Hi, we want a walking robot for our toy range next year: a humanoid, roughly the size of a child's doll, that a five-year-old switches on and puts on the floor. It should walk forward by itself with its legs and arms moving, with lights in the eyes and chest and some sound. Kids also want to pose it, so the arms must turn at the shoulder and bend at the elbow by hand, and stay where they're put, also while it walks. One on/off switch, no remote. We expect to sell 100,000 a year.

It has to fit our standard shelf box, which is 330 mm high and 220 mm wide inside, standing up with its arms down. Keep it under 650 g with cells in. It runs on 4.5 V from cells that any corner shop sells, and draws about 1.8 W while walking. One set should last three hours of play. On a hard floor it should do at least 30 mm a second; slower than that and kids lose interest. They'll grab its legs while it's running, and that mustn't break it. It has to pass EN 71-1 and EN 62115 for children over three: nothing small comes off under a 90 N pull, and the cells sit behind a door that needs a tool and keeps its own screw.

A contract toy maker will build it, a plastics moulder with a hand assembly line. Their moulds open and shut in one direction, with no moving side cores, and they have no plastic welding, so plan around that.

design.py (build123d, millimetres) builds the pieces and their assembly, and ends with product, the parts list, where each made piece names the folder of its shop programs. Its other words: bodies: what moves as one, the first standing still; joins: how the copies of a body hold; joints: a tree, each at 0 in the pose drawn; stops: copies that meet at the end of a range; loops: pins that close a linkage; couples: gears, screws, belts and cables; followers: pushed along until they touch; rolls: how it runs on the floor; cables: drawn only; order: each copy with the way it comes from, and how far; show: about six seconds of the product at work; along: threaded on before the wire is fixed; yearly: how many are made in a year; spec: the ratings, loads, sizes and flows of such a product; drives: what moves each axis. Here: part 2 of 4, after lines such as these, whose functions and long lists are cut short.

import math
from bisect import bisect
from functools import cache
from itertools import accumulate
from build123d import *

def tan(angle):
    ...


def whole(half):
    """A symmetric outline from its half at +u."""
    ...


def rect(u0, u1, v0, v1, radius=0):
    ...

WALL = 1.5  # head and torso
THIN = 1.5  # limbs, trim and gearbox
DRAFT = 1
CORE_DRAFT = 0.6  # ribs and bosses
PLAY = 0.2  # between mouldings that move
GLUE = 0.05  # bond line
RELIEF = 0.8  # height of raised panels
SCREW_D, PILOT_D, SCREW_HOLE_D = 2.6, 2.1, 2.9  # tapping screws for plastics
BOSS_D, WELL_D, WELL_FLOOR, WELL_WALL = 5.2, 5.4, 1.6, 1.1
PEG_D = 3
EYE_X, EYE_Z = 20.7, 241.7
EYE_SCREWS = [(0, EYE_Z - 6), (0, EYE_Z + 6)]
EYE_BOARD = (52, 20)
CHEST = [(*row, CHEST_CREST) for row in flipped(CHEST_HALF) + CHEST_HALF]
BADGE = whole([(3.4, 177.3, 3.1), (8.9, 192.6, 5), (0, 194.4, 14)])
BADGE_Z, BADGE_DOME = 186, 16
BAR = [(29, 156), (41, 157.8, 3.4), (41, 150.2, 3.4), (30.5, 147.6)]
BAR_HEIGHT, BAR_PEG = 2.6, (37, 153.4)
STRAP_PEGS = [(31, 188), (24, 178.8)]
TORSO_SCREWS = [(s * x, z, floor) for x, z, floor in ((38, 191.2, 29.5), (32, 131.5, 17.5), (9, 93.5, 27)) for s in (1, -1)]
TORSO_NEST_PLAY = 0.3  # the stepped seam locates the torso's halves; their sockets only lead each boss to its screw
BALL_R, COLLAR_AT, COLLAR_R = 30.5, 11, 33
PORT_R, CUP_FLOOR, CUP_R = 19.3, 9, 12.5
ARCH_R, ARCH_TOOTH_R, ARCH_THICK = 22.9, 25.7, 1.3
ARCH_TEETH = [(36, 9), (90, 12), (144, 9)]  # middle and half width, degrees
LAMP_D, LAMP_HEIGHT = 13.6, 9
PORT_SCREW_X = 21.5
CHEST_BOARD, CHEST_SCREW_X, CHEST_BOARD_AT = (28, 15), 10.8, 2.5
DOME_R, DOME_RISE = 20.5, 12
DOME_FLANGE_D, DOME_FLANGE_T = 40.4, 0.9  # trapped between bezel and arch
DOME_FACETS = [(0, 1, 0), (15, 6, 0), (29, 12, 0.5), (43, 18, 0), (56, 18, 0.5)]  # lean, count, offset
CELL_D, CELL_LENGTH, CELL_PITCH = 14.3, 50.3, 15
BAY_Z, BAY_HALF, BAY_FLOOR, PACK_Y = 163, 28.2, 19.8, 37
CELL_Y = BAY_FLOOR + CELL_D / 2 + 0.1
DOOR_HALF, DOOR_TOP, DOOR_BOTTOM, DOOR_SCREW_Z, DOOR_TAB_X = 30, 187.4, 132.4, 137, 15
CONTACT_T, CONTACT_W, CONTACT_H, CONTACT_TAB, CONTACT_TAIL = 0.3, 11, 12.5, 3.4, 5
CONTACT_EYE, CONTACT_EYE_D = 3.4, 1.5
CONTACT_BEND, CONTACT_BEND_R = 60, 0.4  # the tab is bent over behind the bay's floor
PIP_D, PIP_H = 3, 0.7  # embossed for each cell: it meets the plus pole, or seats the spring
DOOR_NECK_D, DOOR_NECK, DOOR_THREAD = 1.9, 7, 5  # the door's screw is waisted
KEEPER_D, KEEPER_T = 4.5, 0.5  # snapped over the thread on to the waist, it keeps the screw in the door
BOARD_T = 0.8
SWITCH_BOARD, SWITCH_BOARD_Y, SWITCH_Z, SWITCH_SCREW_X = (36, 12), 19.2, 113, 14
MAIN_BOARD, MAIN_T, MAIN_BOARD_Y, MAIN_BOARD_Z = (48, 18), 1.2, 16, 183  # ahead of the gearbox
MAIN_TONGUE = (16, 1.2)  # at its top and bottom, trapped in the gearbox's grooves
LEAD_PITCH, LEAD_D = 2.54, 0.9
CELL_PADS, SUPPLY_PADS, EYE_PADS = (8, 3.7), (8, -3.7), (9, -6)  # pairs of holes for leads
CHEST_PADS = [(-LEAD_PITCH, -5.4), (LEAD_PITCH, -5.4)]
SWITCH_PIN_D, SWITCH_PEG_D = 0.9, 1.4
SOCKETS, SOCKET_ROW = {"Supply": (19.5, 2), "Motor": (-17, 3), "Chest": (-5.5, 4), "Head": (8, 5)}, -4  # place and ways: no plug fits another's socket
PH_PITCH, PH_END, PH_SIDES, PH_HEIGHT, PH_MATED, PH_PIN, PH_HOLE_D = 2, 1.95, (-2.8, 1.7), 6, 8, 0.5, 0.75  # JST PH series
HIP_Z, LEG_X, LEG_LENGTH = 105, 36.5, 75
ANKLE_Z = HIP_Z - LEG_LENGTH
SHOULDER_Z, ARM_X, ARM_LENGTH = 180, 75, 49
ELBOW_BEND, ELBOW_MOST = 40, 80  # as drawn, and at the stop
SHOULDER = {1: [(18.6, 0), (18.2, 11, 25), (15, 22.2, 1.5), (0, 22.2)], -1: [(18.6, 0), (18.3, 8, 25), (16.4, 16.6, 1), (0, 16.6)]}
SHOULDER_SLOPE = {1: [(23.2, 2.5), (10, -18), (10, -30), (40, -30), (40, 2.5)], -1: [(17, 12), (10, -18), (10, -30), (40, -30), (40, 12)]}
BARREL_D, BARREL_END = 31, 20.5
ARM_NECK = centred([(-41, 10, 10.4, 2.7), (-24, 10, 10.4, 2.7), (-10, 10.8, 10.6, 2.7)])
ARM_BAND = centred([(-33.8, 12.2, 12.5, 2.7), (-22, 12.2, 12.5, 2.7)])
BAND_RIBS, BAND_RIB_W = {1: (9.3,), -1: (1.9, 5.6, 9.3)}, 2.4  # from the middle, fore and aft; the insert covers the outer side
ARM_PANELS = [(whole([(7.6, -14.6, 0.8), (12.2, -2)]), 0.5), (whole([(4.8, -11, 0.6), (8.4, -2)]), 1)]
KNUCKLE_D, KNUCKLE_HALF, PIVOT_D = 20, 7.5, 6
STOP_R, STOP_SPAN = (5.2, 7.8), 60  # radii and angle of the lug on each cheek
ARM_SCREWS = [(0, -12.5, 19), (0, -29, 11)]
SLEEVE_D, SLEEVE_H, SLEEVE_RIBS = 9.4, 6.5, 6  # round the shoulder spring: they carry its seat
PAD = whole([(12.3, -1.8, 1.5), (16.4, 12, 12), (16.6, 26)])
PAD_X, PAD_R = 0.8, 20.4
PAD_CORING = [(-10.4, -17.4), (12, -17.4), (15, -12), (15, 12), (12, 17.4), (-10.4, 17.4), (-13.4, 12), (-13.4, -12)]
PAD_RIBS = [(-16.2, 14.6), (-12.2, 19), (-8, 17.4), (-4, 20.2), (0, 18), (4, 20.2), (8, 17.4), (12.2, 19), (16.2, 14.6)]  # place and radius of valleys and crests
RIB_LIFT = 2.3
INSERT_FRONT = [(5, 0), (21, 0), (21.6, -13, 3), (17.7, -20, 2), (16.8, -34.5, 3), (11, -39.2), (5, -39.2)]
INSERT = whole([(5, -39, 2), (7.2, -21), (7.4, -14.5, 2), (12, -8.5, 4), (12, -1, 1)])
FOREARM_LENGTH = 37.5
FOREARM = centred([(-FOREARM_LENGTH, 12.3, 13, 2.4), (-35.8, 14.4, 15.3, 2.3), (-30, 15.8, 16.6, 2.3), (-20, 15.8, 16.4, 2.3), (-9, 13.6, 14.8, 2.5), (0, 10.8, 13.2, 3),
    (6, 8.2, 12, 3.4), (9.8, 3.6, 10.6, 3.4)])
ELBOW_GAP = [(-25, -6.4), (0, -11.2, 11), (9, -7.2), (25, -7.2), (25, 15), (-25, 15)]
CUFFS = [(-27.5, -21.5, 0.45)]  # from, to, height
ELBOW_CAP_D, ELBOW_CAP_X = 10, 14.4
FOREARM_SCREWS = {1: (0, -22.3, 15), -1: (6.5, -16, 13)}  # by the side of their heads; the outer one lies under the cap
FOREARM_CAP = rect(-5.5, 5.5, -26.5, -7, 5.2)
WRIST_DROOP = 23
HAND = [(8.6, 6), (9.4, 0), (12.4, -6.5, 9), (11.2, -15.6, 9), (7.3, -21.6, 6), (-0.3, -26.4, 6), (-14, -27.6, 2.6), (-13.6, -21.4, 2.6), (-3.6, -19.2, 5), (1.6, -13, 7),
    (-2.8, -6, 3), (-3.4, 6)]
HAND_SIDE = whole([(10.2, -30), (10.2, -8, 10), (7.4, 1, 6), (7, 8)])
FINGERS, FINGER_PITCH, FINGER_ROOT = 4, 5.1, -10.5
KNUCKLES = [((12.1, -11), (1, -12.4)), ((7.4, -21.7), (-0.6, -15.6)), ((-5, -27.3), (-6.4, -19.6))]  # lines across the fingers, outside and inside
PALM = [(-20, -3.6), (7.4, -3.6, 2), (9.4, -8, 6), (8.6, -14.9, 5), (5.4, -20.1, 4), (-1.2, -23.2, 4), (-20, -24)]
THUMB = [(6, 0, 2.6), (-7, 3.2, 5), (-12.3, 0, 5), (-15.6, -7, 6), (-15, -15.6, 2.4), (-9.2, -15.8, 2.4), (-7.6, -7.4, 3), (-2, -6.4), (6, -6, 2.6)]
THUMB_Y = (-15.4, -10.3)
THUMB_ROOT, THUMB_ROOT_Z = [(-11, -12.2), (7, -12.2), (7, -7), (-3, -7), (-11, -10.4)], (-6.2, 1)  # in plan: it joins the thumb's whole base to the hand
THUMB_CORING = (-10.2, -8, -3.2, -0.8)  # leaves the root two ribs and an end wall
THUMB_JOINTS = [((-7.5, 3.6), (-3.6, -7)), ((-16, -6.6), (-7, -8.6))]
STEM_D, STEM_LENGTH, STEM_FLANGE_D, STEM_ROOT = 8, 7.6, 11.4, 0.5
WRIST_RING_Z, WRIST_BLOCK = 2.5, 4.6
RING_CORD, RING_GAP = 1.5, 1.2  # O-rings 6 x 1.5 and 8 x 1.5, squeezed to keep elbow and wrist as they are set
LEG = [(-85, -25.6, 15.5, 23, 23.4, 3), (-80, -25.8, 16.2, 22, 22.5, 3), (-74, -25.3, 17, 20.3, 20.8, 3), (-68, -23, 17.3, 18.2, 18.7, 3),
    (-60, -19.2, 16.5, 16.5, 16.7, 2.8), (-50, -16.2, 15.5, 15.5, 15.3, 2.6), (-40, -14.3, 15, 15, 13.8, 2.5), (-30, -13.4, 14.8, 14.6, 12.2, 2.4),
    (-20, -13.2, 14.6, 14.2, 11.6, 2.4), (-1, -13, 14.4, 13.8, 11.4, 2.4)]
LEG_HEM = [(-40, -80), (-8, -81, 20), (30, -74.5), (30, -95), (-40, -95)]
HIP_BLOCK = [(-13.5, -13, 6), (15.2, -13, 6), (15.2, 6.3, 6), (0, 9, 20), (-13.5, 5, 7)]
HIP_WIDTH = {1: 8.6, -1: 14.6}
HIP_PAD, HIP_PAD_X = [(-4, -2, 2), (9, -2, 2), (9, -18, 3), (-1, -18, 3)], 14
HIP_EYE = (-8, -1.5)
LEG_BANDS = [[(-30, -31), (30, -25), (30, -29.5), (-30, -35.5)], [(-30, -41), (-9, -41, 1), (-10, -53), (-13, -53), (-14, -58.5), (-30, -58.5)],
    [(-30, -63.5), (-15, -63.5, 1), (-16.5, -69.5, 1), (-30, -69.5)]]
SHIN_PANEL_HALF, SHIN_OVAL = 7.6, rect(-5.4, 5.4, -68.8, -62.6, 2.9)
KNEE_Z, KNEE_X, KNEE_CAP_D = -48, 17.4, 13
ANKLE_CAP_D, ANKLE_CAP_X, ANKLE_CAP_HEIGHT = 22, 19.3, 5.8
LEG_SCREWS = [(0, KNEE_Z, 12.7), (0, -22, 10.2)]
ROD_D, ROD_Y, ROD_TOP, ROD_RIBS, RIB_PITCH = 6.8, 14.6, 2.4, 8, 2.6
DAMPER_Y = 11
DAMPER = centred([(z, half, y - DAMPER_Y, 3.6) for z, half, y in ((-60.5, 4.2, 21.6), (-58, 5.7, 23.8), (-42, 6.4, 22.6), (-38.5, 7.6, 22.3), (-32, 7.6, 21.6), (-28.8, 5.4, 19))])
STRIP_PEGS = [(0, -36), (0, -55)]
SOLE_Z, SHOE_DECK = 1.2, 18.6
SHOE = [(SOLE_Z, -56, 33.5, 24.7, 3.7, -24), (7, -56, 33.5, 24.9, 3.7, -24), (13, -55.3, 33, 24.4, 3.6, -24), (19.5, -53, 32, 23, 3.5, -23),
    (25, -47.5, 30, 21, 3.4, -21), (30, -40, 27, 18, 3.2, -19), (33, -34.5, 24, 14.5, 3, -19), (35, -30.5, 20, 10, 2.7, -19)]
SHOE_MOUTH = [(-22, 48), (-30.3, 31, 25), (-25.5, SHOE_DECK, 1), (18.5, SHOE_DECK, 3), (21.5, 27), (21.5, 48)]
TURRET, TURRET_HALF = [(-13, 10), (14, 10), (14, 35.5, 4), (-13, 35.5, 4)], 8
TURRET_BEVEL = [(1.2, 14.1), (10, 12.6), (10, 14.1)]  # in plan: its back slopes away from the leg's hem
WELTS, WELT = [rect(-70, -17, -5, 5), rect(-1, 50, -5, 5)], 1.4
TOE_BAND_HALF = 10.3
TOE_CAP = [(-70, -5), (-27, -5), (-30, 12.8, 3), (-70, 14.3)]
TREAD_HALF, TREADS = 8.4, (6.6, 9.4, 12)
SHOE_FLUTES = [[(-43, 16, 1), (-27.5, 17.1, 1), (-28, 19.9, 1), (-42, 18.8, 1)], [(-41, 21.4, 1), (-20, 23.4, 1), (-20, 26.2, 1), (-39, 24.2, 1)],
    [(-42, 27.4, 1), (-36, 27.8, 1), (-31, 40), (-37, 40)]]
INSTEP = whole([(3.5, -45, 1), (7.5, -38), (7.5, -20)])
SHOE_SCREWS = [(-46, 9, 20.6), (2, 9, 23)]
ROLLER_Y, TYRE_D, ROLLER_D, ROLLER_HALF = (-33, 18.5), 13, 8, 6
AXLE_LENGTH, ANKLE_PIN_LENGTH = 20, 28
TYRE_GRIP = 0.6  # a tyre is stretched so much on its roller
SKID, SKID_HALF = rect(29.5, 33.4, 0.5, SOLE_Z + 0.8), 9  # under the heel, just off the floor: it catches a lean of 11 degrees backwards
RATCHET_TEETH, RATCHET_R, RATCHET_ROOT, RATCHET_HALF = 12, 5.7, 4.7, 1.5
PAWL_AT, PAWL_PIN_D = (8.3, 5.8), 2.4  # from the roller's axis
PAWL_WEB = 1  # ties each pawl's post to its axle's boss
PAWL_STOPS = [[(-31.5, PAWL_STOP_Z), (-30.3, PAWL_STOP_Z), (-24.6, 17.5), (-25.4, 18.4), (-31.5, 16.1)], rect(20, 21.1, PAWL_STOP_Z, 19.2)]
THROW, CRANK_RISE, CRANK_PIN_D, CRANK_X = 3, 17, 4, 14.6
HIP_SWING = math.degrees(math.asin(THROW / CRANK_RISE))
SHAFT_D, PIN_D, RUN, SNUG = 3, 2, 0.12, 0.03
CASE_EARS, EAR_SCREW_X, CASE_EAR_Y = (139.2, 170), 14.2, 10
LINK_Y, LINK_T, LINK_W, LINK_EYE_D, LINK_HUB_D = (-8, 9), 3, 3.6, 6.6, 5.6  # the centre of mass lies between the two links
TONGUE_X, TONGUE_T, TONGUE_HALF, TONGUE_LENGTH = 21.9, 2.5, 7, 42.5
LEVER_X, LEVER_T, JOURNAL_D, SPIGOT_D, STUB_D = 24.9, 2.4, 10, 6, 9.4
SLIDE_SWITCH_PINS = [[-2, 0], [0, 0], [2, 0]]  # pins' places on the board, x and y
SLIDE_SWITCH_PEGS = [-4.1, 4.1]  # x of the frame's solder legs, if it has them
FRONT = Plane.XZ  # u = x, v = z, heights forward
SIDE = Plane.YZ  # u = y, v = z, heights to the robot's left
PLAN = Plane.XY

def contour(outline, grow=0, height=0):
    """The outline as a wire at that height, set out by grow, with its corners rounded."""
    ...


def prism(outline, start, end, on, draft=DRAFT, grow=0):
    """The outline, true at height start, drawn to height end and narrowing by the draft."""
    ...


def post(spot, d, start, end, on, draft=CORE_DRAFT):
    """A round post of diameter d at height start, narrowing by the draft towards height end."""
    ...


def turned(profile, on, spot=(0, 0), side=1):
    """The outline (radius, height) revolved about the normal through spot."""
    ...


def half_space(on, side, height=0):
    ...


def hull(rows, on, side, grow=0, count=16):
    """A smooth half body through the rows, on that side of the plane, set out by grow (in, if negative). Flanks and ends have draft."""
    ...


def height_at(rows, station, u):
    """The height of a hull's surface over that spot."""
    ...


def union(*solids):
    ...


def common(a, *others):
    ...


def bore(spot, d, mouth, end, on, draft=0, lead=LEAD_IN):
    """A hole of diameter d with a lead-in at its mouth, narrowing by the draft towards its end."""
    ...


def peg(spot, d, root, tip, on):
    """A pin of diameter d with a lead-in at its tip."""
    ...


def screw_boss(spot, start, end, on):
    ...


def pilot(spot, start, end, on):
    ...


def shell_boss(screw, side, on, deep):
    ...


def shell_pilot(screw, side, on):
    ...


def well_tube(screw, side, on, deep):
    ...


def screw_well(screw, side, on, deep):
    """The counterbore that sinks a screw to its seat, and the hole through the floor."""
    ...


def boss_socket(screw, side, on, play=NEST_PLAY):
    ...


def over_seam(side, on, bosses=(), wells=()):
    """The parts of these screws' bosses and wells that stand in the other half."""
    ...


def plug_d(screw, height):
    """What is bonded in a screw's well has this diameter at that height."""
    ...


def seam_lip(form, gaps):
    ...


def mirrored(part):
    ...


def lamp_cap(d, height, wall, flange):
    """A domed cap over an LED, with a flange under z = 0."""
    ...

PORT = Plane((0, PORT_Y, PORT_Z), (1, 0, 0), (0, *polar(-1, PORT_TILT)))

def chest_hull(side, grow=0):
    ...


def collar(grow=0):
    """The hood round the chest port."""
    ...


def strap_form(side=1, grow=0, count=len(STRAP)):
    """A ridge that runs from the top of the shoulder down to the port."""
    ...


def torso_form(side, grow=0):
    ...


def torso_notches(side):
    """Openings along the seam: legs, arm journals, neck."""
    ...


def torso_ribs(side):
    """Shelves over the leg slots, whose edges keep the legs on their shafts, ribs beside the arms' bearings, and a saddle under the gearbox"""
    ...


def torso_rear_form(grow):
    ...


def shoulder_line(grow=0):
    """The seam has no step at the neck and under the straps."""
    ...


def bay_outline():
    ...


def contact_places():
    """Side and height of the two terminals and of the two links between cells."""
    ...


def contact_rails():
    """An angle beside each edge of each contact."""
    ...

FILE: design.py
def torso_rear_openings():
    bay = prism(bay_outline(), -BAY_FLOOR, -PACK_Y - 1, FRONT, -CORE_DRAFT)
    bay -= [prism(rect(-20, 20, z - 0.7, z + 0.7), -BAY_FLOOR, -BAY_FLOOR - 5, FRONT, 3) for z in (BAY_Z - CELL_PITCH / 2, BAY_Z + CELL_PITCH / 2)]
    bay -= contact_rails()
    recess = prism(rect(-DOOR_HALF, DOOR_HALF, DOOR_BOTTOM - 10, DOOR_TOP, 2), -PACK_Y + THIN, -PACK_Y - 1, FRONT, 0, PLAY)
    slots = [prism(rect(s * (BAY_HALF - 1), s * BAY_HALF, z - CONTACT_TAB / 2 - 0.2, z + CONTACT_TAB / 2 + 0.2), -BAY_FLOOR + WALL + 0.2, -BAY_FLOOR - 0.5, FRONT,
        0) for group in contact_places() for s, z in group]
    lever = prism(rect(-2.5, 2.5, SWITCH_Z - 1.3, SWITCH_Z + 1.3, 0.4), -25.8, -31, FRONT, -DRAFT)
    keeper = post((0, DOOR_SCREW_Z), KEEPER_D + 0.6, -PACK_Y + THIN + KEEPER_T, -PACK_Y, FRONT, 0)
    waist = post((0, DOOR_SCREW_Z), SCREW_D + 0.6, -PACK_Y + DOOR_NECK, -PACK_Y, FRONT, -DRAFT)  # the thread lies free here once it is undone
    return [bay, recess, *slots, lever, keeper, waist,
        pilot((0, DOOR_SCREW_Z), -PACK_Y + DOOR_NECK, -PACK_Y + DOOR_NECK + DOOR_THREAD + 0.7, FRONT), *(cut for p in TORSO_SCREWS for cut in screw_well(p, -1, FRONT, 40))]


def door_pockets():
    """Windows under the bay's top edge that take the door's tabs."""
    return [prism(rect(x - 4.2, x + 4.2, BAY_Z + 1.5 * CELL_PITCH - 1, DOOR_TOP + 2.6), -10, -PACK_Y + THIN, FRONT, CORE_DRAFT) for x in (DOOR_TAB_X, -DOOR_TAB_X)]


def battery_box(wall):
    return union(prism(bay_outline(), -BAY_FLOOR + wall, -PACK_Y - 1, FRONT, -CORE_DRAFT, wall),
        prism(rect(-DOOR_HALF, DOOR_HALF, DOOR_BOTTOM - 3, DOOR_TOP, 2), -PACK_Y + THIN + wall, -PACK_Y - 1, FRONT, -DRAFT, wall))


def ridge_room(wall=WALL):
    return common(strap_form(-1, -wall, 4), prism(rect(25, 42.6 - wall, 180, 210), 0, wall - 22.5, FRONT))


@cache
def make_torso_rear():
    ears = [(s * EAR_SCREW_X, z) for z in CASE_EARS for s in (1, -1)]
    lugs = [(s * SWITCH_SCREW_X, SWITCH_Z) for s in (1, -1)]
    with BuildPart() as room:
        add(torso_form(-1, -WALL))
        add([ridge_room(), ridge_room().mirror(Plane.YZ)])
        add([battery_box(THIN), post((0, DOOR_SCREW_Z), BOSS_D + 0.4, -PACK_Y + DOOR_NECK + DOOR_THREAD + 2, -PACK_Y, FRONT, -CORE_DRAFT), *torso_ribs(-1),
            *(well_tube(p, -1, FRONT, 40) for p in TORSO_SCREWS)], mode=Mode.SUBTRACT)
        add([*(screw_boss(p, -CASE_EAR_Y, -PACK_Y, FRONT) for p in ears), *(screw_boss(p, -SWITCH_BOARD_Y - BOARD_T, -35, FRONT) for p in lugs)], mode=Mode.SUBTRACT)
    with BuildPart() as rear:
        add(torso_form(-1))
        ridge = strap_form(-1, 0, 4) - chest_hull(-1, -WALL / 2)  # the straps run on over the shoulders
        add([ridge, ridge.mirror(Plane.YZ)])
        add(room.part, mode=Mode.SUBTRACT)
        add([*torso_notches(-1), *door_pockets()], mode=Mode.SUBTRACT)
        add([*over_seam(-1, FRONT, wells=TORSO_SCREWS), seam_lip(torso_rear_form, [shoulder_line(), *torso_notches(1)])])
        add([*torso_rear_openings(), *(boss_socket(p, -1, FRONT, TORSO_NEST_PLAY) for p in TORSO_SCREWS), *(pilot(p, -CASE_EAR_Y, -BAY_FLOOR + THIN, FRONT) for p in ears),
            *(pilot(p, -SWITCH_BOARD_Y - BOARD_T, -26, FRONT) for p in lugs)], mode=Mode.SUBTRACT)
    return rear.part


def trim_peg(x, z, top):
    """A peg from inside a trim piece down through the chest's wall."""
    y = height_at(CHEST, x, z)
    return post((x, z), PEG_D + 2 * top * tan(CORE_DRAFT), y + top, y - 4, FRONT)


@cache
def make_strap_left():
    with BuildPart() as strap:
        add(strap_form())
        add([strap_form(1, -1.7), chest_hull(1), collar()], mode=Mode.SUBTRACT)
        add([half_space(PORT, 1, COLLAR_AT - 1.6), prism(rect(0, 14.2, 160, 180), 45, 60, FRONT, -DRAFT)], mode=Mode.SUBTRACT)  # its corners at the collar are blunted
        add([common(trim_peg(x, z, 6), union(strap_form(1, -0.6), chest_hull(1, RELIEF))) for x, z in STRAP_PEGS])
    return strap.part


def make_strap_right():
    return mirrored(make_strap_left())


@cache
def make_badge():
    slope = Vector(0, -2, height_at(CHEST, 0, BADGE_Z - 1) - height_at(CHEST, 0, BADGE_Z + 1)).normalized()
    with BuildPart() as badge:
        with Locations(Vector(0, -height_at(CHEST, 0, BADGE_Z - 1), BADGE_Z - 1) + slope * (4.6 - BADGE_DOME)):
            Sphere(BADGE_DOME, rotation=(0, 90, 0))
        add(prism(BADGE, 28, 58, FRONT), mode=Mode.INTERSECT)
        add(Pos(0, -GLUE) * chest_hull(1, RELIEF), mode=Mode.SUBTRACT)
        add(trim_peg(0, BADGE_Z, 3))
    return badge.part


@cache
def make_side_bar_left():
    with BuildPart() as bar:
        add(common(chest_hull(1, BAR_HEIGHT), prism(BAR, 28, 52, FRONT)))
        add([chest_hull(1, RELIEF), collar()], mode=Mode.SUBTRACT)
        add(common(trim_peg(*BAR_PEG, 7), chest_hull(1, BAR_HEIGHT - 0.6)))
    return bar.part


def make_side_bar_right():
    return mirrored(make_side_bar_left())


def ball(radius):
    """Its poles and seam lie behind the collar's face."""
    return Solid.make_sphere(radius, Plane((0, 0, 0), (0, 0, -1), (1, 0, 0)))


def port_mouth():
    return math.sqrt(BALL_R**2 - (PORT_R + 1) ** 2)


def reflector(grow=0):
    return turned([(0, CUP_FLOOR - grow), (CUP_R + grow * 0.6, CUP_FLOOR - grow), (PORT_R + grow * 1.15, port_mouth()), (PORT_R + grow * 1.15, 32), (0, 32)], PLAN)


@cache
def make_bezel():
    """The black ball of the chest port, with the dark reflector sunk in it."""
    lugs, posts = ([(s * x, 0) for s in (1, -1)] for x in (PORT_SCREW_X, CHEST_SCREW_X))
    with BuildPart() as room:
        add(common(ball(BALL_R - THIN), post((0, 0), 70, COLLAR_AT - 1, port_mouth() - 0.5, PLAN, 0)))
        add([reflector(THIN), *(post(p, BOSS_D, COLLAR_AT, 30, PLAN, -CORE_DRAFT) for p in lugs)], mode=Mode.SUBTRACT)
    with BuildPart() as bezel:
        add(common(ball(BALL_R), post((0, 0), 2 * math.sqrt(BALL_R**2 - (COLLAR_AT + 1) ** 2), COLLAR_AT, port_mouth(), PLAN, 0)))
        add(room.part, mode=Mode.SUBTRACT)
        add([reflector(THIN) - half_space(PLAN, 1, COLLAR_AT + 1), *(screw_boss(p, CHEST_BOARD_AT, 12, PLAN) for p in posts)])
        add([reflector(), post((0, 0), LAMP_D + 2 * GLUE, 0, 12, PLAN, 0)], mode=Mode.SUBTRACT)
        add([*(pilot(p, COLLAR_AT, COLLAR_AT + 7, PLAN) for p in lugs), *(pilot(p, CHEST_BOARD_AT, CHEST_BOARD_AT + 5.8, PLAN) for p in posts)], mode=Mode.SUBTRACT)
    return bezel.part


def dome_rebate():
    return post((0, 0), DOME_FLANGE_D + 0.3, port_mouth() - 1, port_mouth() + DOME_FLANGE_T + GLUE, PLAN, 0)


@cache
def make_arch():
    with BuildPart() as arch:
        with BuildSketch(Plane.XY.offset(COLLAR_AT + 4)):
            Circle(ARCH_R + 0.1)
        extrude(amount=BALL_R / 2, taper=DRAFT)
        for middle, half in ARCH_TEETH:
            add(prism([polar(ARCH_R - 1, middle - half - 3), polar(ARCH_TOOTH_R, middle - half), polar(ARCH_TOOTH_R, middle + half),
                polar(ARCH_R - 1, middle + half + 3)], COLLAR_AT + 4, BALL_R, PLAN))
        add(ball(BALL_R + ARCH_THICK), mode=Mode.INTERSECT)
        add([ball(BALL_R) - half_space(PLAN, 1, port_mouth()), post((0, 0), 2 * PORT_R, port_mouth() - 1, BALL_R + 2, PLAN, 0), dome_rebate()], mode=Mode.SUBTRACT)
    return arch.part


@cache
def make_chest_lens():
    with BuildPart() as lens:
        add(lamp_cap(LAMP_D, LAMP_HEIGHT + THIN, 1.3, 0.9))
    return lens.part


@cache
def make_dome():
    """Faceted cover of the port; z = 0 is its rim."""
    centre = Pos(0, 0, DOME_RISE - DOME_R)
    gem = post((0, 0), 2 * (PORT_R - GLUE), 0, DOME_RISE + 1, PLAN, 0)
    for lean, count, shift in DOME_FACETS:
        for k in range(count):
            gem = gem.split(Plane(centre * Rot(0, 0, 360 * (k + shift) / count) * Rot(0, lean, 0) * Pos(0, 0, DOME_R)), Keep.BOTTOM)
    with BuildPart() as dome:
        add([gem, post((0, 0), DOME_FLANGE_D, 0, DOME_FLANGE_T, PLAN, 0)])
        add(centre * ball(DOME_R - 1.2), mode=Mode.SUBTRACT)
    return dome.part


@cache
def make_battery_door():
    with BuildPart() as door:  # its tabs hook under the bay's edge, and it swings shut on them
        add(prism(whole([(DOOR_HALF - 3, DOOR_BOTTOM, 2), (DOOR_HALF, DOOR_BOTTOM + 9, 6), (DOOR_HALF, DOOR_TOP, 2)]), -PACK_Y + THIN, -PACK_Y, FRONT, 0))
        add([prism(rect(x - 3.5, x + 3.5, DOOR_TOP - 1.6, DOOR_TOP + 1.9), -PACK_Y + THIN, -PACK_Y + 2 * THIN - 0.2, FRONT, 0) for x in (DOOR_TAB_X, -DOOR_TAB_X)])
        add([prism(rect(-8, 8, z, z + 1.2, 0.5), -PACK_Y, -PACK_Y - 0.6, FRONT, 0) for z in range(BAY_Z + 8, BAY_Z + 18, 3)])  # grip
        add(post((0, DOOR_SCREW_Z), SCREW_HOLE_D, -30, -40, FRONT, 0), mode=Mode.SUBTRACT)
    return door.part


def contact_outline(length):
    """u runs along the bay's end wall, v up from its floor; the tab goes through the floor."""
    return whole([(CONTACT_TAB / 2, -CONTACT_TAIL, 0.5), (CONTACT_TAB / 2, 0, 0.3), (length / 2, 0, 0.8), (length / 2, CONTACT_H, 2)])


def contact_pips(length):
    """One on each cell's axis."""
    return [(u, CELL_Y - BAY_FLOOR) for u in sorted({(CONTACT_W - length) / 2, (length - CONTACT_W) / 2})]


def contact_blank(length):
    with BuildPart() as plate:
        add(prism(contact_outline(length), 0, CONTACT_T, PLAN, 0))
        with Locations((0, -CONTACT_EYE)):
            Hole(CONTACT_EYE_D / 2)  # for the lead
        for spot in contact_pips(length):
            add(post(spot, PIP_D + 2 * PIP_H, CONTACT_T, CONTACT_T + PIP_H, PLAN, 45))
            add(post(spot, PIP_D + 2 * PIP_H, 0, PIP_H, PLAN, 45), mode=Mode.SUBTRACT)
    return plate.part


BEND_AXIS = Axis((0, -THIN, -CONTACT_BEND_R), (1, 0, 0))
BEND_LENGTH = math.radians(CONTACT_BEND) * (CONTACT_BEND_R + CONTACT_T / 2)
BENT = Pos(BEND_AXIS.position) * Rot(CONTACT_BEND, 0, 0) * Pos(0, THIN + BEND_LENGTH, CONTACT_BEND_R)  # takes the tab's end from flat to bent


def contact(length):
    blank = contact_blank(length)
    with BuildPart() as plate:
        add(blank)
        split(bisect_by=Plane.XZ.offset(THIN), keep=Keep.BOTTOM)
        revolve(plate.faces().sort_by(Axis.Y)[0], BEND_AXIS, CONTACT_BEND)
        add(BENT * blank.split(Plane.XZ.offset(THIN + BEND_LENGTH), Keep.TOP))
    return plate.part


def make_terminal():
    return contact(CONTACT_W)


def make_cell_link():
    return contact(CONTACT_W + CELL_PITCH)


def coil(outer, wire, length):
    with BuildPart() as spring:
        with BuildSketch():
            Circle(outer / 2)
            Circle(outer / 2 - wire, mode=Mode.SUBTRACT)
        extrude(amount=length)
    return spring.part


CELL_SPRING = {"outer": 5.5, "wire": 0.5, "length": 2 * (BAY_HALF - CONTACT_T) - PIP_H - CELL_LENGTH}


def make_cell_spring():
    return coil(**CELL_SPRING)


def lead_holes(pads):
    return [(pads[0] + s * LEAD_PITCH / 2, pads[1]) for s in (1, -1)]


def board(size, holes, *pads):
    with BuildPart() as plate:
        with BuildSketch():
            Rectangle(*size)
            with Locations(*holes):
                Circle(SCREW_HOLE_D / 2, mode=Mode.SUBTRACT)
            with Locations(*[hole for pair in pads for hole in lead_holes(pair)]):
                Circle(LEAD_D / 2, mode=Mode.SUBTRACT)
        extrude(amount=BOARD_T)
    return plate.part


def make_eye_board():
    return board(EYE_BOARD, [(x, z - EYE_Z) for x, z in EYE_SCREWS], EYE_PADS)


def make_chest_board():
    return board(CHEST_BOARD, [(CHEST_SCREW_X, 0), (-CHEST_SCREW_X, 0)], *CHEST_PADS)


def main_outline():
    (w, h), (tongue_w, tongue_h) = MAIN_BOARD, MAIN_TONGUE
    lower = [(tongue_w / 2, -h / 2 - tongue_h, 0.5), (tongue_w / 2, -h / 2, 0.5), (w / 2, -h / 2, 0.5)]
    return whole(lower + [(u, -v, r) for u, v, r in reversed(lower)])


def socket_pins(name):
    x, ways = SOCKETS[name]
    return [(x + (k - (ways - 1) / 2) * PH_PITCH, SOCKET_ROW) for k in range(ways)]


def make_main_board():
    with BuildPart() as plate:
        add(prism(main_outline(), 0, MAIN_T, PLAN, 0))
        with Locations(*[pin for name in SOCKETS for pin in socket_pins(name)]):
            Hole(PH_HOLE_D / 2)
    return plate.part


def make_switch_board():
    with BuildPart() as plate:
        add(board(SWITCH_BOARD, [(SWITCH_SCREW_X, 0), (-SWITCH_SCREW_X, 0)], CELL_PADS, SUPPLY_PADS))
        with Locations(*map(tuple, SLIDE_SWITCH_PINS)):
            Hole(SWITCH_PIN_D / 2)
        with Locations(*[(x, 0) for x in SLIDE_SWITCH_PEGS]):
            Hole(SWITCH_PEG_D / 2)
    return plate.part


# ======== Arm
def shoulder_drum(side, grow=0):
    return turned([(0, 0)] + [(c[0] and c[0] + grow, c[1] and c[1] + grow * (c[1] > 15), *c[2:]) for c in SHOULDER[side]], SIDE, side=side)


@cache
def upper_arm_form(side, grow=0):
    slope = [(side * x, z) for x, z in SHOULDER_SLOPE[side]]
    elbow = (0, -ARM_LENGTH)
    knuckle = prism(rect(-KNUCKLE_D / 2, KNUCKLE_D / 2, -ARM_LENGTH - KNUCKLE_D / 2, -ARM_LENGTH + 22, KNUCKLE_D / 2 - 0.3), 0, side * (KNUCKLE_HALF + grow), SIDE, DRAFT, grow - 0.3)
    neck = hull(ARM_NECK, SIDE, side, grow, 6) - post(elbow, KNUCKLE_D + 6.6 - 2 * grow, side * (KNUCKLE_HALF - 0.4 + grow), side * 15, SIDE, -DRAFT)
    parts = [shoulder_drum(side, grow) - prism(slope, -30, 30, FRONT, 0, -grow), neck, knuckle, hull(ARM_BAND, SIDE, side, grow, 3)]
    if side < 0:
        parts.append(post((0, 0), BARREL_D + 2 * grow, -2, -BARREL_END - grow, SIDE, DRAFT))
    return union(*parts)


@cache
def upper_arm_skin(side):
    panels = [common(shoulder_drum(side, lift), prism(outline, 5, 25, FRONT, 0)) for outline, lift in ARM_PANELS]
    plates = [common(hull(ARM_BAND, SIDE, side, 0.45, 3), prism(rect(-20, 20, -33.2, -22.6), 0, side * 6.5, SIDE))]
    ribs = [common(hull(ARM_BAND, SIDE, side, 0.35, 3), prism(rect(s * y - BAND_RIB_W / 2, s * y + BAND_RIB_W / 2, -33, -22.8), side * 7, side * 14, SIDE))
        for y in BAND_RIBS[side] for s in (1, -1)]
    return union(upper_arm_form(side), *plates, *ribs, *panels)


def pad_peg_holes():
    return [post((0, y), PEG_D + 2 * GLUE, 13, 22, PLAN, 0) for y in (-6, 6)]


def elbow_sector(side, radii, start, end, reach):
    """Part of a ring about the elbow, between two angles from straight down, and between two distances from the seam."""
    section = SIDE.location * Rot(0, 0, start - 90) * (Plane.XZ * Face(contour(rect(*radii, *(side * x for x in reach)))))
    return Solid.revolve(section, end - start, Axis.X)


def upper_arm_openings(side):
    inside, half = KNUCKLE_HALF - THIN - 0.1, STOP_SPAN / 2 + 0.3
    pivot = post((0, -ARM_LENGTH), PIVOT_D + PLAY, side * inside, side * 9, SIDE, 0)
    slot = Pos(0, 0, -ARM_LENGTH) * elbow_sector(side, (STOP_R[0] - PLAY, STOP_R[1] + PLAY), -ELBOW_MOST - half, half, (inside, 9))  # its ends stop the elbow
    if side < 0:
        return [pivot, slot, bore((0, 0), SPIGOT_D + PLAY, -BARREL_END, -BARREL_END + 2, SIDE, 0, 0.3)]
    return [pivot, slot, *(cut for p in ARM_SCREWS for cut in screw_well(p, 1, SIDE, 22))]


def spring_sleeve():
    """Takes the pull on the shoulder spring's seat out to the barrel when the arm is levered sideways"""
    floor = THIN - BARREL_END
    top = floor + SLEEVE_H
    ribs = [Rot(360 * k / SLEEVE_RIBS, 0, 0) * prism(rect(SLEEVE_D / 2, 16.2, -0.5, 0.5), top - 0.2, floor - 1, SIDE, -CORE_DRAFT) for k in range(SLEEVE_RIBS)]
    return union(post((0, 0), SLEEVE_D + 2.3, top, floor - 1, SIDE, -CORE_DRAFT), *ribs) - post((0, 0), SLEEVE_D, floor - 2, top + 1, SIDE, -CORE_DRAFT)

def upper_arm(side):
    with BuildPart() as room:
        add(upper_arm_form(side, -THIN))
        add([well_tube(p, 1, SIDE, 22) if side > 0 else shell_boss(p, -1, SIDE, 22) for p in ARM_SCREWS], mode=Mode.SUBTRACT)
        if side < 0:
            add(spring_sleeve(), mode=Mode.SUBTRACT)
    with BuildPart() as half:
        add(upper_arm_skin(side))
        add([room.part, *pad_peg_holes()], mode=Mode.SUBTRACT)
        add(over_seam(1, SIDE, wells=ARM_SCREWS) if side > 0 else over_seam(-1, SIDE, bosses=ARM_SCREWS))
        add(upper_arm_openings(side) + [boss_socket(p, 1, SIDE) if side > 0 else shell_pilot(p, -1, SIDE) for p in ARM_SCREWS], mode=Mode.SUBTRACT)
    return half.part


@cache
def make_upper_arm_outer_left():
    return upper_arm(1)


@cache
def make_upper_arm_inner_left():
    return upper_arm(-1)


def make_upper_arm_outer_right():
    return mirrored(make_upper_arm_outer_left())


def make_upper_arm_inner_right():
    return mirrored(make_upper_arm_inner_left())


def pad_outline():
    return prism([(x + PAD_X, *rest) for x, *rest in PAD], -30, 30, FRONT, 0)


def pad_form(grow=0):
    r = PAD_R + grow
    return Rot(-90, 0, 0) * turned([(0, -18), (r - 1.6, -18), (r + 0.8, 0, 110), (r - 1.8, 19), (0, 19)], SIDE)


def pad_seat():
    return turned([(0, -16.6)] + [(r, -x, *c) for r, x, *c in SHOULDER[-1][-2:0:-1]] + SHOULDER[1], SIDE)


@cache
def make_shoulder_pad_left():
    with BuildPart() as ribs:  # off centre, so that they die out at front and back
        with BuildSketch(Plane((PAD_X, 0, RIB_LIFT), (1, 0, 0), (0, 1, 0))):
            with BuildLine():
                for k in range(0, len(PAD_RIBS) - 1, 2):
                    ThreePointArc(*PAD_RIBS[k : k + 3])
                Polyline(PAD_RIBS[0], (PAD_RIBS[0][0], 0), (PAD_RIBS[-1][0], 0), PAD_RIBS[-1])
            make_face()
        revolve(axis=Axis((0, 0, RIB_LIFT), (1, 0, 0)))
    with BuildPart() as pad:
        add(pad_form())
        add(ribs.part)
        add(pad_outline(), mode=Mode.INTERSECT)
        add(pad_seat(), mode=Mode.SUBTRACT)
        add(common(pad_form(-1.3), prism(PAD_CORING, 2, 24, PLAN)), mode=Mode.SUBTRACT)
        add([post((0, y), PEG_D, 19.5, 14.5, PLAN) for y in (-6, 6)])
    return pad.part


def make_shoulder_pad_right():
    return mirrored(make_shoulder_pad_left())


def elbow_room(grow=0):
    return post((0, -ARM_LENGTH), KNUCKLE_D + 7.2 + 2 * grow, 0, 25, SIDE, -DRAFT)


def insert_form(grow=0):
    return common(prism(INSERT_FRONT, -20, 20, FRONT, 0, grow), prism(INSERT, 6, 24, SIDE, 3, grow))


@cache
def make_arm_insert_left():
    """Covers the upper arm's screws; its plugs are bonded in their wells."""
    with BuildPart() as insert:
        add(insert_form())
        add([insert_form(-1.3) - elbow_room(1.3), upper_arm_skin(1), elbow_room()], mode=Mode.SUBTRACT)
        add([common(post(p[:2], plug_d(p, 22), 22, 9.5, SIDE) - post(p[:2], WELL_D - 2.2, 9, 22, SIDE, DRAFT), insert_form(-0.6)) for p in ARM_SCREWS])
    return insert.part


def make_arm_insert_right():
    return mirrored(make_arm_insert_left())


WRIST, DROOP = Pos(0, 0, -FOREARM_LENGTH), Rot(WRIST_DROOP, 0, 0)


@cache
def forearm_hull(side, grow=0):
    return hull(FOREARM, SIDE, side, grow)


def forearm_skin(side):
    cuffs = [common(forearm_hull(side, lift), prism(rect(-25, 25, low, high), 0, side * 20, SIDE)) for low, high, lift in CUFFS]
    shield = common(forearm_hull(side, 0.9), prism(whole([(8, -21), (4.5, -7)]), 8, 20, FRONT, 0))
    return union(forearm_hull(side), *cuffs, shield, turned([(0, 11), (ELBOW_CAP_D / 2 + 0.6, 11), (ELBOW_CAP_D / 2, ELBOW_CAP_X, 0.8), (0, ELBOW_CAP_X)], SIDE, side=side))


def forearm_notches(side):
    return [prism(ELBOW_GAP, 0, side * (KNUCKLE_HALF + 0.6), SIDE, CORE_DRAFT),
        WRIST * union(turned([(0, -1), (STEM_D / 2 + STEM_ROOT + 0.2, -1), (STEM_D / 2 + STEM_ROOT + 0.2, 0), ((STEM_D + PLAY) / 2, STEM_ROOT + 0.1),
            ((STEM_D + PLAY) / 2, STEM_LENGTH + 1), (0, STEM_LENGTH + 1)], PLAN), post((0, 0), STEM_D + 2 * RING_GAP, WRIST_RING_Z - 1, WRIST_RING_Z + 1, PLAN, 0))]


def forearm(side):
    cheek, well, boss = side * (KNUCKLE_HALF + 0.6), FOREARM_SCREWS[side], FOREARM_SCREWS[-side]
    with BuildPart() as room:
        add(forearm_hull(side, -THIN))
        add([well_tube(well, side, SIDE, 20), shell_boss(boss, side, SIDE, 20)], mode=Mode.SUBTRACT)
        add(prism(whole([(4.5, -STOP_R[1] - 0.4, 1), (5.7, 5.5, 4.8)]), cheek, side * 20, SIDE, -CORE_DRAFT), mode=Mode.SUBTRACT)
        add([WRIST * prism(outline, 0, side * 20, SIDE, -CORE_DRAFT) for outline in (rect(-6.4, 6.4, 0, WRIST_BLOCK), rect(-20, 20, STEM_LENGTH - 1.2, STEM_LENGTH - 0.1))],
            mode=Mode.SUBTRACT)  # the two bearings of the hand's stem
    with BuildPart() as half:
        add(forearm_skin(side))
        add([room.part, *forearm_notches(side)], mode=Mode.SUBTRACT)
        add(over_seam(side, SIDE, [boss], [well]))
        add([post((0, 0), PIVOT_D, cheek, 0, SIDE), elbow_sector(side, STOP_R, -STOP_SPAN / 2, STOP_SPAN / 2, (KNUCKLE_HALF - THIN, KNUCKLE_HALF + 1))])
        if side < 0:
            add(post((0, 0), PIVOT_D + 2 * RING_CORD + 0.6, cheek, -KNUCKLE_HALF - RING_GAP, SIDE, 0) - post((0, 0), PIVOT_D, 0, -10, SIDE, 0), mode=Mode.SUBTRACT)  # the O-ring's seat
        else:
            add(post((0, 0), 9, cheek, KNUCKLE_HALF + 0.05, SIDE, 0))
        add([post((0, 0), PIVOT_D - 2.4, 0, side * 11.6, SIDE, DRAFT), *screw_well(well, side, SIDE, 20), boss_socket(well, side, SIDE), shell_pilot(boss, side, SIDE)],
            mode=Mode.SUBTRACT)
    return half.part


@cache
def make_forearm_outer_left():
    return forearm(1)


@cache
def make_forearm_inner_left():
    return forearm(-1)


def make_forearm_outer_right():
    return mirrored(make_forearm_outer_left())


def make_forearm_inner_right():
    return mirrored(make_forearm_inner_left())


@cache
def make_forearm_cap():
    screw = FOREARM_SCREWS[1]
    with BuildPart() as cap:
        add(common(forearm_hull(1, 1.5), prism(FOREARM_CAP, 11, 20, SIDE)))
        add(forearm_skin(1), mode=Mode.SUBTRACT)
        add(post(screw[:2], plug_d(screw, 17.4), 17.4, 13, SIDE) - post(screw[:2], WELL_D - 2.4, 12, 16.2, SIDE))
    return cap.part


def slice_of(outline, start, end, edge=1.3):
    """A finger: the outline drawn from y = start to end, with its edges rounded."""
    steps = [(0, -edge), (0.35 * edge, -0.35 * edge), (edge, 0)]
    return Solid.make_loft([FRONT * contour(outline, grow, -y) for y, grow in [(start + d, g) for d, g in steps] + [(end - d, g) for d, g in steps[::-1]]], ruled=True)


def palm_hollow(grow=0):
    return common(prism(PALM, -15, 15, FRONT, 0, grow), prism(rect(-8, 8, -30, -3.6, 3), -20, 14, SIDE, DRAFT, grow))


@cache
def make_hand_left():
    first, r = -FINGERS * FINGER_PITCH / 2, STEM_D / 2
    with BuildPart() as claw:
        add([slice_of(HAND, first + k * FINGER_PITCH, first + (k + 1) * FINGER_PITCH) for k in range(FINGERS)])
        add(slice_of(HAND, first, -first) - half_space(PLAN, -1, FINGER_ROOT))  # back of the hand
        add(prism(HAND_SIDE, -15, 14, SIDE, CORE_DRAFT), mode=Mode.INTERSECT)
        add([common(slice_of(THUMB, *THUMB_Y, 1.7), prism(rect(THUMB_Y[0] + 0.02, THUMB_Y[1] - 0.02, -20, 5), -16, 6, SIDE, CORE_DRAFT)),
            common(prism(THUMB_ROOT, *THUMB_ROOT_Z, PLAN, 0), prism(THUMB, 6, 13, FRONT, 0, -0.2))])
        add([palm_hollow(), prism(rect(*THUMB_CORING, 0.6), -12, 3, SIDE, CORE_DRAFT), *(post(outside, 1.4, -12, 12, FRONT, 0) for outside, _ in KNUCKLES)], mode=Mode.SUBTRACT)
        for outside, inside in KNUCKLES:
            ends = [Vector(x, first + (x + 15) * tan(CORE_DRAFT) - 0.3, z) for x, z in (outside, inside)]
            add(Solid.make_cylinder(0.5, (ends[1] - ends[0]).length, Plane(ends[0], z_dir=ends[1] - ends[0])), mode=Mode.SUBTRACT)
        for line in THUMB_JOINTS:
            ends = [Vector(x, THUMB_Y[0] + (x + 16) * tan(CORE_DRAFT) - 0.25, z) for x, z in line]
            add(Solid.make_cylinder(0.5, (ends[1] - ends[0]).length, Plane(ends[0], z_dir=ends[1] - ends[0])), mode=Mode.SUBTRACT)
    with BuildPart() as hand:
        add(DROOP * claw.part)
        add(prism([(-20, -0.9), (0, -0.2), (20, -0.9), (20, 20), (-20, 20)], -25, 25, FRONT, 0), mode=Mode.SUBTRACT)
        add(turned([(0, -2), (r, -1.8), (r + STEM_ROOT, -0.1), (r, STEM_ROOT), (r, STEM_LENGTH + 0.05), (STEM_FLANGE_D / 2, STEM_LENGTH + 0.15), (STEM_FLANGE_D / 2, STEM_LENGTH + 1.7),
            (0, STEM_LENGTH + 1.9)], PLAN))
        add([*(prism(rect(-1.5, 1.5, WRIST_RING_Z + 0.9, STEM_LENGTH, 0.6), s * 1, s * 6, SIDE, -DRAFT) for s in (1, -1)),
            prism(rect(-2.5, 2.5, -7, -2.1, 1), -5, 6, SIDE)], mode=Mode.SUBTRACT)  # coring
    return hand.part


def make_hand_right():
    return mirrored(make_hand_left())


# ======== Leg and shoe
@cache
def leg_hull(side, grow=0):
    return hull([(z, front, back, outer if side > 0 else inner, n) for z, front, back, inner, outer, n in LEG], SIDE, side, grow, 14)


@cache
def leg_form(side, grow=0):
    ankle = (0, -LEG_LENGTH)
    knee = turned([(0, 11), (KNEE_CAP_D / 2 + 3.2 + grow, 11), (KNEE_CAP_D / 2 + 0.8 + 0.7 * grow, KNEE_X + grow, 0.6), (0, KNEE_X + grow)], SIDE, (0, KNEE_Z), side)
    pad = [prism(HIP_PAD, 6.5, HIP_PAD_X + grow, SIDE, 12, grow + 0.1)] if side > 0 else []
    body = union(leg_hull(side, grow), prism(HIP_BLOCK, 0, side * (HIP_WIDTH[side] + grow), SIDE, DRAFT, grow), knee, *pad)
    return body - post(ankle, ANKLE_CAP_D + 0.2 - 2 * grow, side * (ANKLE_CAP_X + grow), side * 30, SIDE, -DRAFT)


@cache
def leg_skin(side):
    bands = common(leg_hull(side, 0.55), Part([prism(band, 0, side * 24, SIDE) for band in LEG_BANDS]))
    panel = common(leg_hull(side, 1), prism(rect(-30, -10, -84, -44), 0, side * SHIN_PANEL_HALF, SIDE))
    oval = common(leg_hull(side, 1.5), prism(SHIN_OVAL, 15, 30, FRONT, 0))
    ankle = post((0, -LEG_LENGTH), ANKLE_CAP_D, side * 11, side * ANKLE_CAP_X, SIDE, 2)
    hip = [post(HIP_EYE, 8.4, 6, 11.8, SIDE, 4) - post(HIP_EYE, 5.6, 11.2, 13, SIDE, 0)] if side > 0 else []
    return union(leg_form(side), bands, panel, oval, ankle, *hip)


def tongue():
    """Reaches up into the torso: the crank runs in its slot, and its pin works the arm lever"""
    inner = TONGUE_X - LEG_X
    with BuildPart() as lever:
        add(prism(whole([(TONGUE_HALF, 4), (TONGUE_HALF, CRANK_RISE + 7, 10), (3.4, TONGUE_LENGTH + 3.6, 3)]), inner, inner + TONGUE_T, SIDE, 0))
        add(peg((0, TONGUE_LENGTH), CRANK_PIN_D, inner + 1, LEVER_X + LEVER_T + 0.6 - LEG_X, SIDE))
        with BuildSketch(SIDE.offset(inner)):
            with Locations((0, CRANK_RISE)):
                SlotCenterToCenter(2 * THROW + 0.6, CRANK_PIN_D + PLAY, rotation=90)
        extrude(amount=TONGUE_T, mode=Mode.SUBTRACT)
    return lever.part


def link_track(y):
    """A link's hub swings in it, and meets its end before a forced leg can load the crank"""
    half, reach = LINK_HUB_D / 2 + PLAY, LINK_HUB_D / 2 + abs(y) * tan(HIP_SWING + 0.6)
    return prism(rect(0.99 * y - half, 0.99 * y + half, -reach, reach, LINK_HUB_D / 2), THIN - HIP_WIDTH[-1], -16, SIDE, -DRAFT)


def leg_openings(side):
    ankle = post((0, -LEG_LENGTH), SHAFT_D + RUN, side * (TURRET_HALF + 1), side * 20, SIDE, -CORE_DRAFT)
    if side > 0:
        return [ankle, post((0, KNEE_Z), plug_d(LEG_SCREWS[0], KNEE_X - 3.4) + 2 * GLUE, KNEE_X - 3.4, KNEE_X + 1, SIDE, -CORE_DRAFT)]
    hip = bore((0, 0), SHAFT_D + PLAY + 0.25, -HIP_WIDTH[-1], -1, SIDE, 0.55)  # freer than the links' eyes, so that the links carry the body
    return [ankle, hip, *map(link_track, LINK_Y), *(cut for p in LEG_SCREWS for cut in screw_well(p, -1, SIDE, 20))]


def leg_notches(side):
    return [prism(LEG_HEM, 0, side * 30, SIDE, -CORE_DRAFT), *(post(p, PEG_D + 2 * GLUE, 10, 22, FRONT, 0) for p in STRIP_PEGS)]


def leg(side):
    with BuildPart() as room:
        add(leg_form(side, -THIN))
        add(common(leg_hull(side, 1 - THIN), prism(rect(-30, -12, -84, -44 - THIN), 0, side * (SHIN_PANEL_HALF - THIN), SIDE)))  # follows the shin's panel
        add([well_tube(p, -1, SIDE, 25) if side < 0 else shell_boss(p, 1, SIDE, 25) for p in LEG_SCREWS], mode=Mode.SUBTRACT)
        if side > 0:
            add(post((0, KNEE_Z), WELL_D + 2.6, KNEE_X - 4.7, KNEE_X, SIDE, -CORE_DRAFT), mode=Mode.SUBTRACT)  # round the knee cap's plug
        add([post((0, 0), 6.4, side * (LINK_T / 2 + PLAY), side * 20, SIDE, -CORE_DRAFT),
            post((0, -LEG_LENGTH), 6.4, side * (TURRET_HALF + PLAY), side * 25, SIDE, -CORE_DRAFT)], mode=Mode.SUBTRACT)
        add([prism(rect(y - math.copysign(1, y), 2 * y, -35.5, -34.5), side * (LINK_T / 2 + PLAY), side * 20, SIDE, -CORE_DRAFT) for y in LINK_Y], mode=Mode.SUBTRACT)  # guide the links
    with BuildPart() as half:
        add(leg_skin(side))
        add([room.part, *leg_notches(side)], mode=Mode.SUBTRACT)
        if side < 0:
            add([piece - prism(HIP_BLOCK, 0, -20, SIDE, DRAFT, -0.8) for piece in (tongue(), prism(rect(-TONGUE_HALF, TONGUE_HALF, 5, 8.8), TONGUE_X + TONGUE_T - LEG_X, 0, SIDE, CORE_DRAFT))])
        else:
            add(over_seam(1, SIDE, bosses=LEG_SCREWS))
            add([bore((0, 0), SHAFT_D + PLAY + 0.1, LINK_T / 2 + PLAY, HIP_WIDTH[1] - THIN, SIDE, 0.55), *(shell_pilot(p, 1, SIDE) for p in LEG_SCREWS)], mode=Mode.SUBTRACT)
        add([*leg_openings(side), bore((0, -LEG_LENGTH), SHAFT_D + RUN, side * (TURRET_HALF + PLAY), side * (TURRET_HALF + 1), SIDE),
            *(boss_socket(p, -1, SIDE) for p in LEG_SCREWS if side < 0)], mode=Mode.SUBTRACT)
    return half.part


@cache
def make_leg_outer_left():
    return leg(1)


@cache
def make_leg_inner_left():
    return leg(-1)


def make_leg_outer_right():
    return mirrored(make_leg_outer_left())


def make_leg_inner_right():
    return mirrored(make_leg_inner_left())


def shin_seat():
    return Pos(0, -2 * GLUE) * union(leg_skin(-1), leg_skin(-1).mirror(Plane.YZ))


def damper(grow=0):
    return hull(DAMPER, FRONT.offset(DAMPER_Y), 1, grow, 18)


@cache
def make_shin_strip():
    """A mock damper: ribbed rod over a square body."""
    r, bottom = ROD_D / 2, DAMPER[-1][0] - 1.2
    ribs = [corner for k in range(ROD_RIBS) for corner in ((r - 0.45, bottom + 1.6 + k * RIB_PITCH), (r + 0.15, bottom + 1.6 + (k + 0.5) * RIB_PITCH, 1))]
    with BuildPart() as strip:
        add(turned([(0, bottom), (r - 0.45, bottom), *ribs, (r - 0.45, bottom + 1.6 + ROD_RIBS * RIB_PITCH), (r + 0.2, ROD_TOP - 8.5), (r + 0.2, ROD_TOP, 2.6),
            (0, ROD_TOP + 0.4)], PLAN, (0, -ROD_Y)))
        add(half_space(FRONT, -1, ROD_Y - 0.4), mode=Mode.SUBTRACT)
        add([prism(rect(-r + 0.3, r - 0.3, bottom, ROD_TOP - 1.5), ROD_Y, 10, FRONT), damper()])
        add([damper(-THIN), shin_seat()], mode=Mode.SUBTRACT)
        add([post((x, z), PEG_D + 0.1, DAMPER_Y + height_at([(*r, 0) for r in DAMPER], z, x) - THIN / 2, 11.5, FRONT) for x, z in STRIP_PEGS])
    return strip.part


@cache
def make_knee_cap():
    tip, root = (plug_d(LEG_SCREWS[0], x) / 2 for x in (KNEE_X - 3, KNEE_X))
    with BuildPart() as cap:
        add(turned([(0, 0), (1.5, 0), (1.55, -3), (tip, -3), (root, 0), (KNEE_CAP_D / 2, 0), (KNEE_CAP_D / 2 - 0.2, 1.6, 0.8), (0, 2)], PLAN))
        with BuildSketch(Plane.XY.offset(1.3)):
            SlotOverall(7.5, 1.2)
        extrude(amount=1, mode=Mode.SUBTRACT)
    return cap.part


@cache
def make_ankle_cap():
    """Its stud enters the leg's bore, and keeps the ankle pin in."""
    r, h, stud = ANKLE_CAP_D / 2, ANKLE_CAP_HEIGHT, ANKLE_PIN_LENGTH / 2 + 0.4 - ANKLE_CAP_X
    with BuildPart() as cap:
        add(turned([(0, stud), (SHAFT_D / 2 + 0.05, stud), (SHAFT_D / 2 + 0.15, h - 1.8), (r - 4, h - 1.8), (r - 1.9, h - 3.2), (r - 1.7, 0), (r, 0),
            (r - 0.3, h - 1.8, 2), (r - 3.2, h), (r - 4.4, h), (r - 4.8, h - 0.6), (r - 5.6, h - 0.6), (r - 6, h), (0, h)], PLAN))
        with BuildSketch(Plane.XY.offset(h - 0.6)):
            SlotOverall(8, 1.2, rotation=45)
        extrude(amount=1, mode=Mode.SUBTRACT)
    return cap.part


@cache
def shoe_hull(side, grow=0):
    return hull(SHOE, SIDE, side, grow)


@cache
def shoe_form(side, grow=0):
    turret = prism(TURRET, 0, side * (TURRET_HALF + grow), SIDE, DRAFT, grow) - prism([(side * x, y + grow) for x, y in TURRET_BEVEL], 0, 40, PLAN, 0)
    return union(shoe_hull(side, grow) - prism(SHOE_MOUTH, 0, side * 30, SIDE, -DRAFT, -grow), turret)


def shoe_skin(side):
    def raised(height, *tools):
        return common(shoe_hull(side, height), Part(list(tools))) - [prism(rect(-80, 60, -9, SOLE_Z + 0.1), 0, side * 30, SIDE, -DRAFT),
            prism(SHOE_MOUTH, 0, side * 30, SIDE, -DRAFT, 0.3)]

    welts = raised(WELT, *(prism(w, 0, side * 30, SIDE) for w in WELTS))
    panels = raised(0.7, *(prism(outline, 0, side * 30, SIDE) for outline in (TOE_CAP, *SHOE_FLUTES)))
    band = raised(1.1, prism(rect(-70, -20, 3, 40), 0, side * TOE_BAND_HALF, SIDE))
    treads = raised(1.7, *(prism(rect(-70, -45, z - 0.75, z + 0.75), 0, side * TREAD_HALF, SIDE) for z in TREADS), prism(INSTEP, 23, 40, PLAN, 0))
    return union(shoe_form(side), welts, panels, band, treads, prism(SKID, 0, side * SKID_HALF, SIDE))


def toe_coring(side):
    """The inside follows the raised toe cap and band, so that the wall stays even."""
    cap = common(shoe_hull(side, 0.7 - THIN), prism([(-70, 3.4), (-30, 3.4), (-31.5, 11.6, 2), (-70, 13)], 0, side * 30, SIDE))
    band = common(shoe_hull(side, 1.1 - THIN), prism([(-70, 4.4), (-45, 4.4), (-30.6, 24), (-31, 40), (-70, 40)], 0, side * (TOE_BAND_HALF - THIN), SIDE))
    return union(cap, band)


def shoe_notches(side):
    windows = [prism(rect(y - 5.9, y + 5.9, -2, 5), 0, side * (ROLLER_HALF + 0.6), SIDE, CORE_DRAFT) for y in ROLLER_Y]
    return [*windows, *(prism(rect(y - math.copysign(3.6, y), 2 * y, 32, 40), 0, side * (LINK_T / 2 + 0.3), SIDE, 0) for y in LINK_Y)]


def shoe_openings(side):
    ankle = bore((0, ANKLE_Z), SHAFT_D + 0.17, side * TURRET_HALF, 0, SIDE, 0.55)
    return [ankle] + [cut for p in SHOE_SCREWS for cut in screw_well(p, -1, SIDE, 28) if side < 0]


def pawl_web(axle):
    """Beside the tyre, it takes the pawl's thrust back to the axle."""
    along = SIDE.location * Pos(*axle) * Rot(0, 0, math.degrees(math.atan2(PAWL_AT[1], PAWL_AT[0])))
    return along * prism(rect(0, math.hypot(*PAWL_AT), -PAWL_WEB / 2, PAWL_WEB / 2), ROLLER_HALF + 0.9, 28, PLAN, -CORE_DRAFT)


def shoe(side):
    axles = [(y, TYRE_D / 2) for y in ROLLER_Y]
    pawls = [(y + PAWL_AT[0], z + PAWL_AT[1]) for y, z in axles]
    with BuildPart() as room:
        add(shoe_form(side, -THIN))
        add(toe_coring(side))
        add([well_tube(p, -1, SIDE, 28) if side < 0 else shell_boss(p, 1, SIDE, 28) for p in SHOE_SCREWS], mode=Mode.SUBTRACT)
        add([*(post(p, 4.4, side * (ROLLER_HALF + PLAY), side * 28, SIDE, -CORE_DRAFT) for p in axles),
            *(prism(rect(y - 0.6, y + 0.6, 0, z), side * (ROLLER_HALF + 0.7), side * 28, SIDE, -CORE_DRAFT) for y, z in axles),
            *(post(p, 3.6, side * (RATCHET_HALF + 0.1), side * 28, SIDE, -CORE_DRAFT) for p in pawls)], mode=Mode.SUBTRACT)
        add([post((0, ANKLE_Z), 6, 0, side * 12, SIDE, -CORE_DRAFT), *(post((y, ANKLE_Z), LINK_EYE_D + 1.8, side * (LINK_T / 2 + PLAY), side * 12, SIDE, -CORE_DRAFT) for y in LINK_Y)],
            mode=Mode.SUBTRACT)
        if side > 0:
            add([prism(stop, 0, 28, SIDE, -CORE_DRAFT) for stop in PAWL_STOPS], mode=Mode.SUBTRACT)
            add([pawl_web(axle) for axle in axles], mode=Mode.SUBTRACT)
    with BuildPart() as half:
        add(shoe_skin(side))
        add([room.part, *shoe_notches(side)], mode=Mode.SUBTRACT)
        add([peg(p, PAWL_PIN_D, RATCHET_HALF + 0.2, -RATCHET_HALF, SIDE) for p in pawls] if side > 0 else over_seam(-1, SIDE, wells=SHOE_SCREWS))
        add([*shoe_openings(side), *(bore((y, ANKLE_Z), SHAFT_D + 0.1, side * (LINK_T / 2 + PLAY), side * 6.2, SIDE, 0.55) for y in LINK_Y),
            *(bore(p, PIN_D + SNUG, side * (ROLLER_HALF + PLAY), side * (AXLE_LENGTH / 2 + PLAY), SIDE, 0, 0.5) for p in axles),
            *(shell_pilot(p, 1, SIDE) if side > 0 else boss_socket(p, -1, SIDE) for p in SHOE_SCREWS)], mode=Mode.SUBTRACT)
    return half.part


@cache
def make_shoe_outer_left():
    return shoe(1)


@cache
def make_shoe_inner_left():
    return shoe(-1)


def make_shoe_outer_right():
    return mirrored(make_shoe_outer_left())


def make_shoe_inner_right():
    return mirrored(make_shoe_inner_left())


@cache
def make_roller():
    pitch = 360 / RATCHET_TEETH
    with BuildPart() as roller:
        with BuildSketch():
            Polygon(*[polar(r, 90 + k * pitch + turn) for k in range(RATCHET_TEETH)
                for r, turn in ((RATCHET_ROOT, -7), (RATCHET_ROOT, -2), (RATCHET_R, -1), (RATCHET_R, 3))], align=None)
        extrude(amount=RATCHET_HALF, both=True)
        add([post((0, 0), ROLLER_D + 0.15, 0, s * ROLLER_HALF, PLAN, DRAFT) for s in (1, -1)])
        add([bore((0, 0), PIN_D + RUN, s * ROLLER_HALF, 0, PLAN) for s in (1, -1)], mode=Mode.SUBTRACT)
    return roller.part


@cache
def make_tyre():
    with BuildPart() as tyre:
        with BuildSketch():
            Circle(TYRE_D / 2)
            Circle((ROLLER_D - TYRE_GRIP) / 2, mode=Mode.SUBTRACT)
        extrude(amount=ROLLER_HALF - RATCHET_HALF - 0.5)
        chamfer(tyre.edges().filter_by(GeomType.CIRCLE).sort_by(SortBy.RADIUS)[-2:], 0.4)
    return tyre.part


@cache
def make_pawl():
    """It drops by its weight, so it is fitted dry: grease would hold it up."""
    tip = Vector(polar(RATCHET_ROOT + 0.01, 85)) - Vector(PAWL_AT)
    with BuildPart() as pawl:
        with BuildSketch():
            Circle(2.4)
            Polygon((tip.X, tip.Y), (tip.X + 0.35, tip.Y), (tip.X + 2.4, tip.Y + 1.1), (0, -1.2), (0, 2.3), (tip.X + 1.2, tip.Y + 2.7), (tip.X, tip.Y + 1.6), align=None)
            Circle((PAWL_PIN_D + PLAY) / 2, mode=Mode.SUBTRACT)
        extrude(amount=RATCHET_HALF - 0.1, both=True)
    return pawl.part
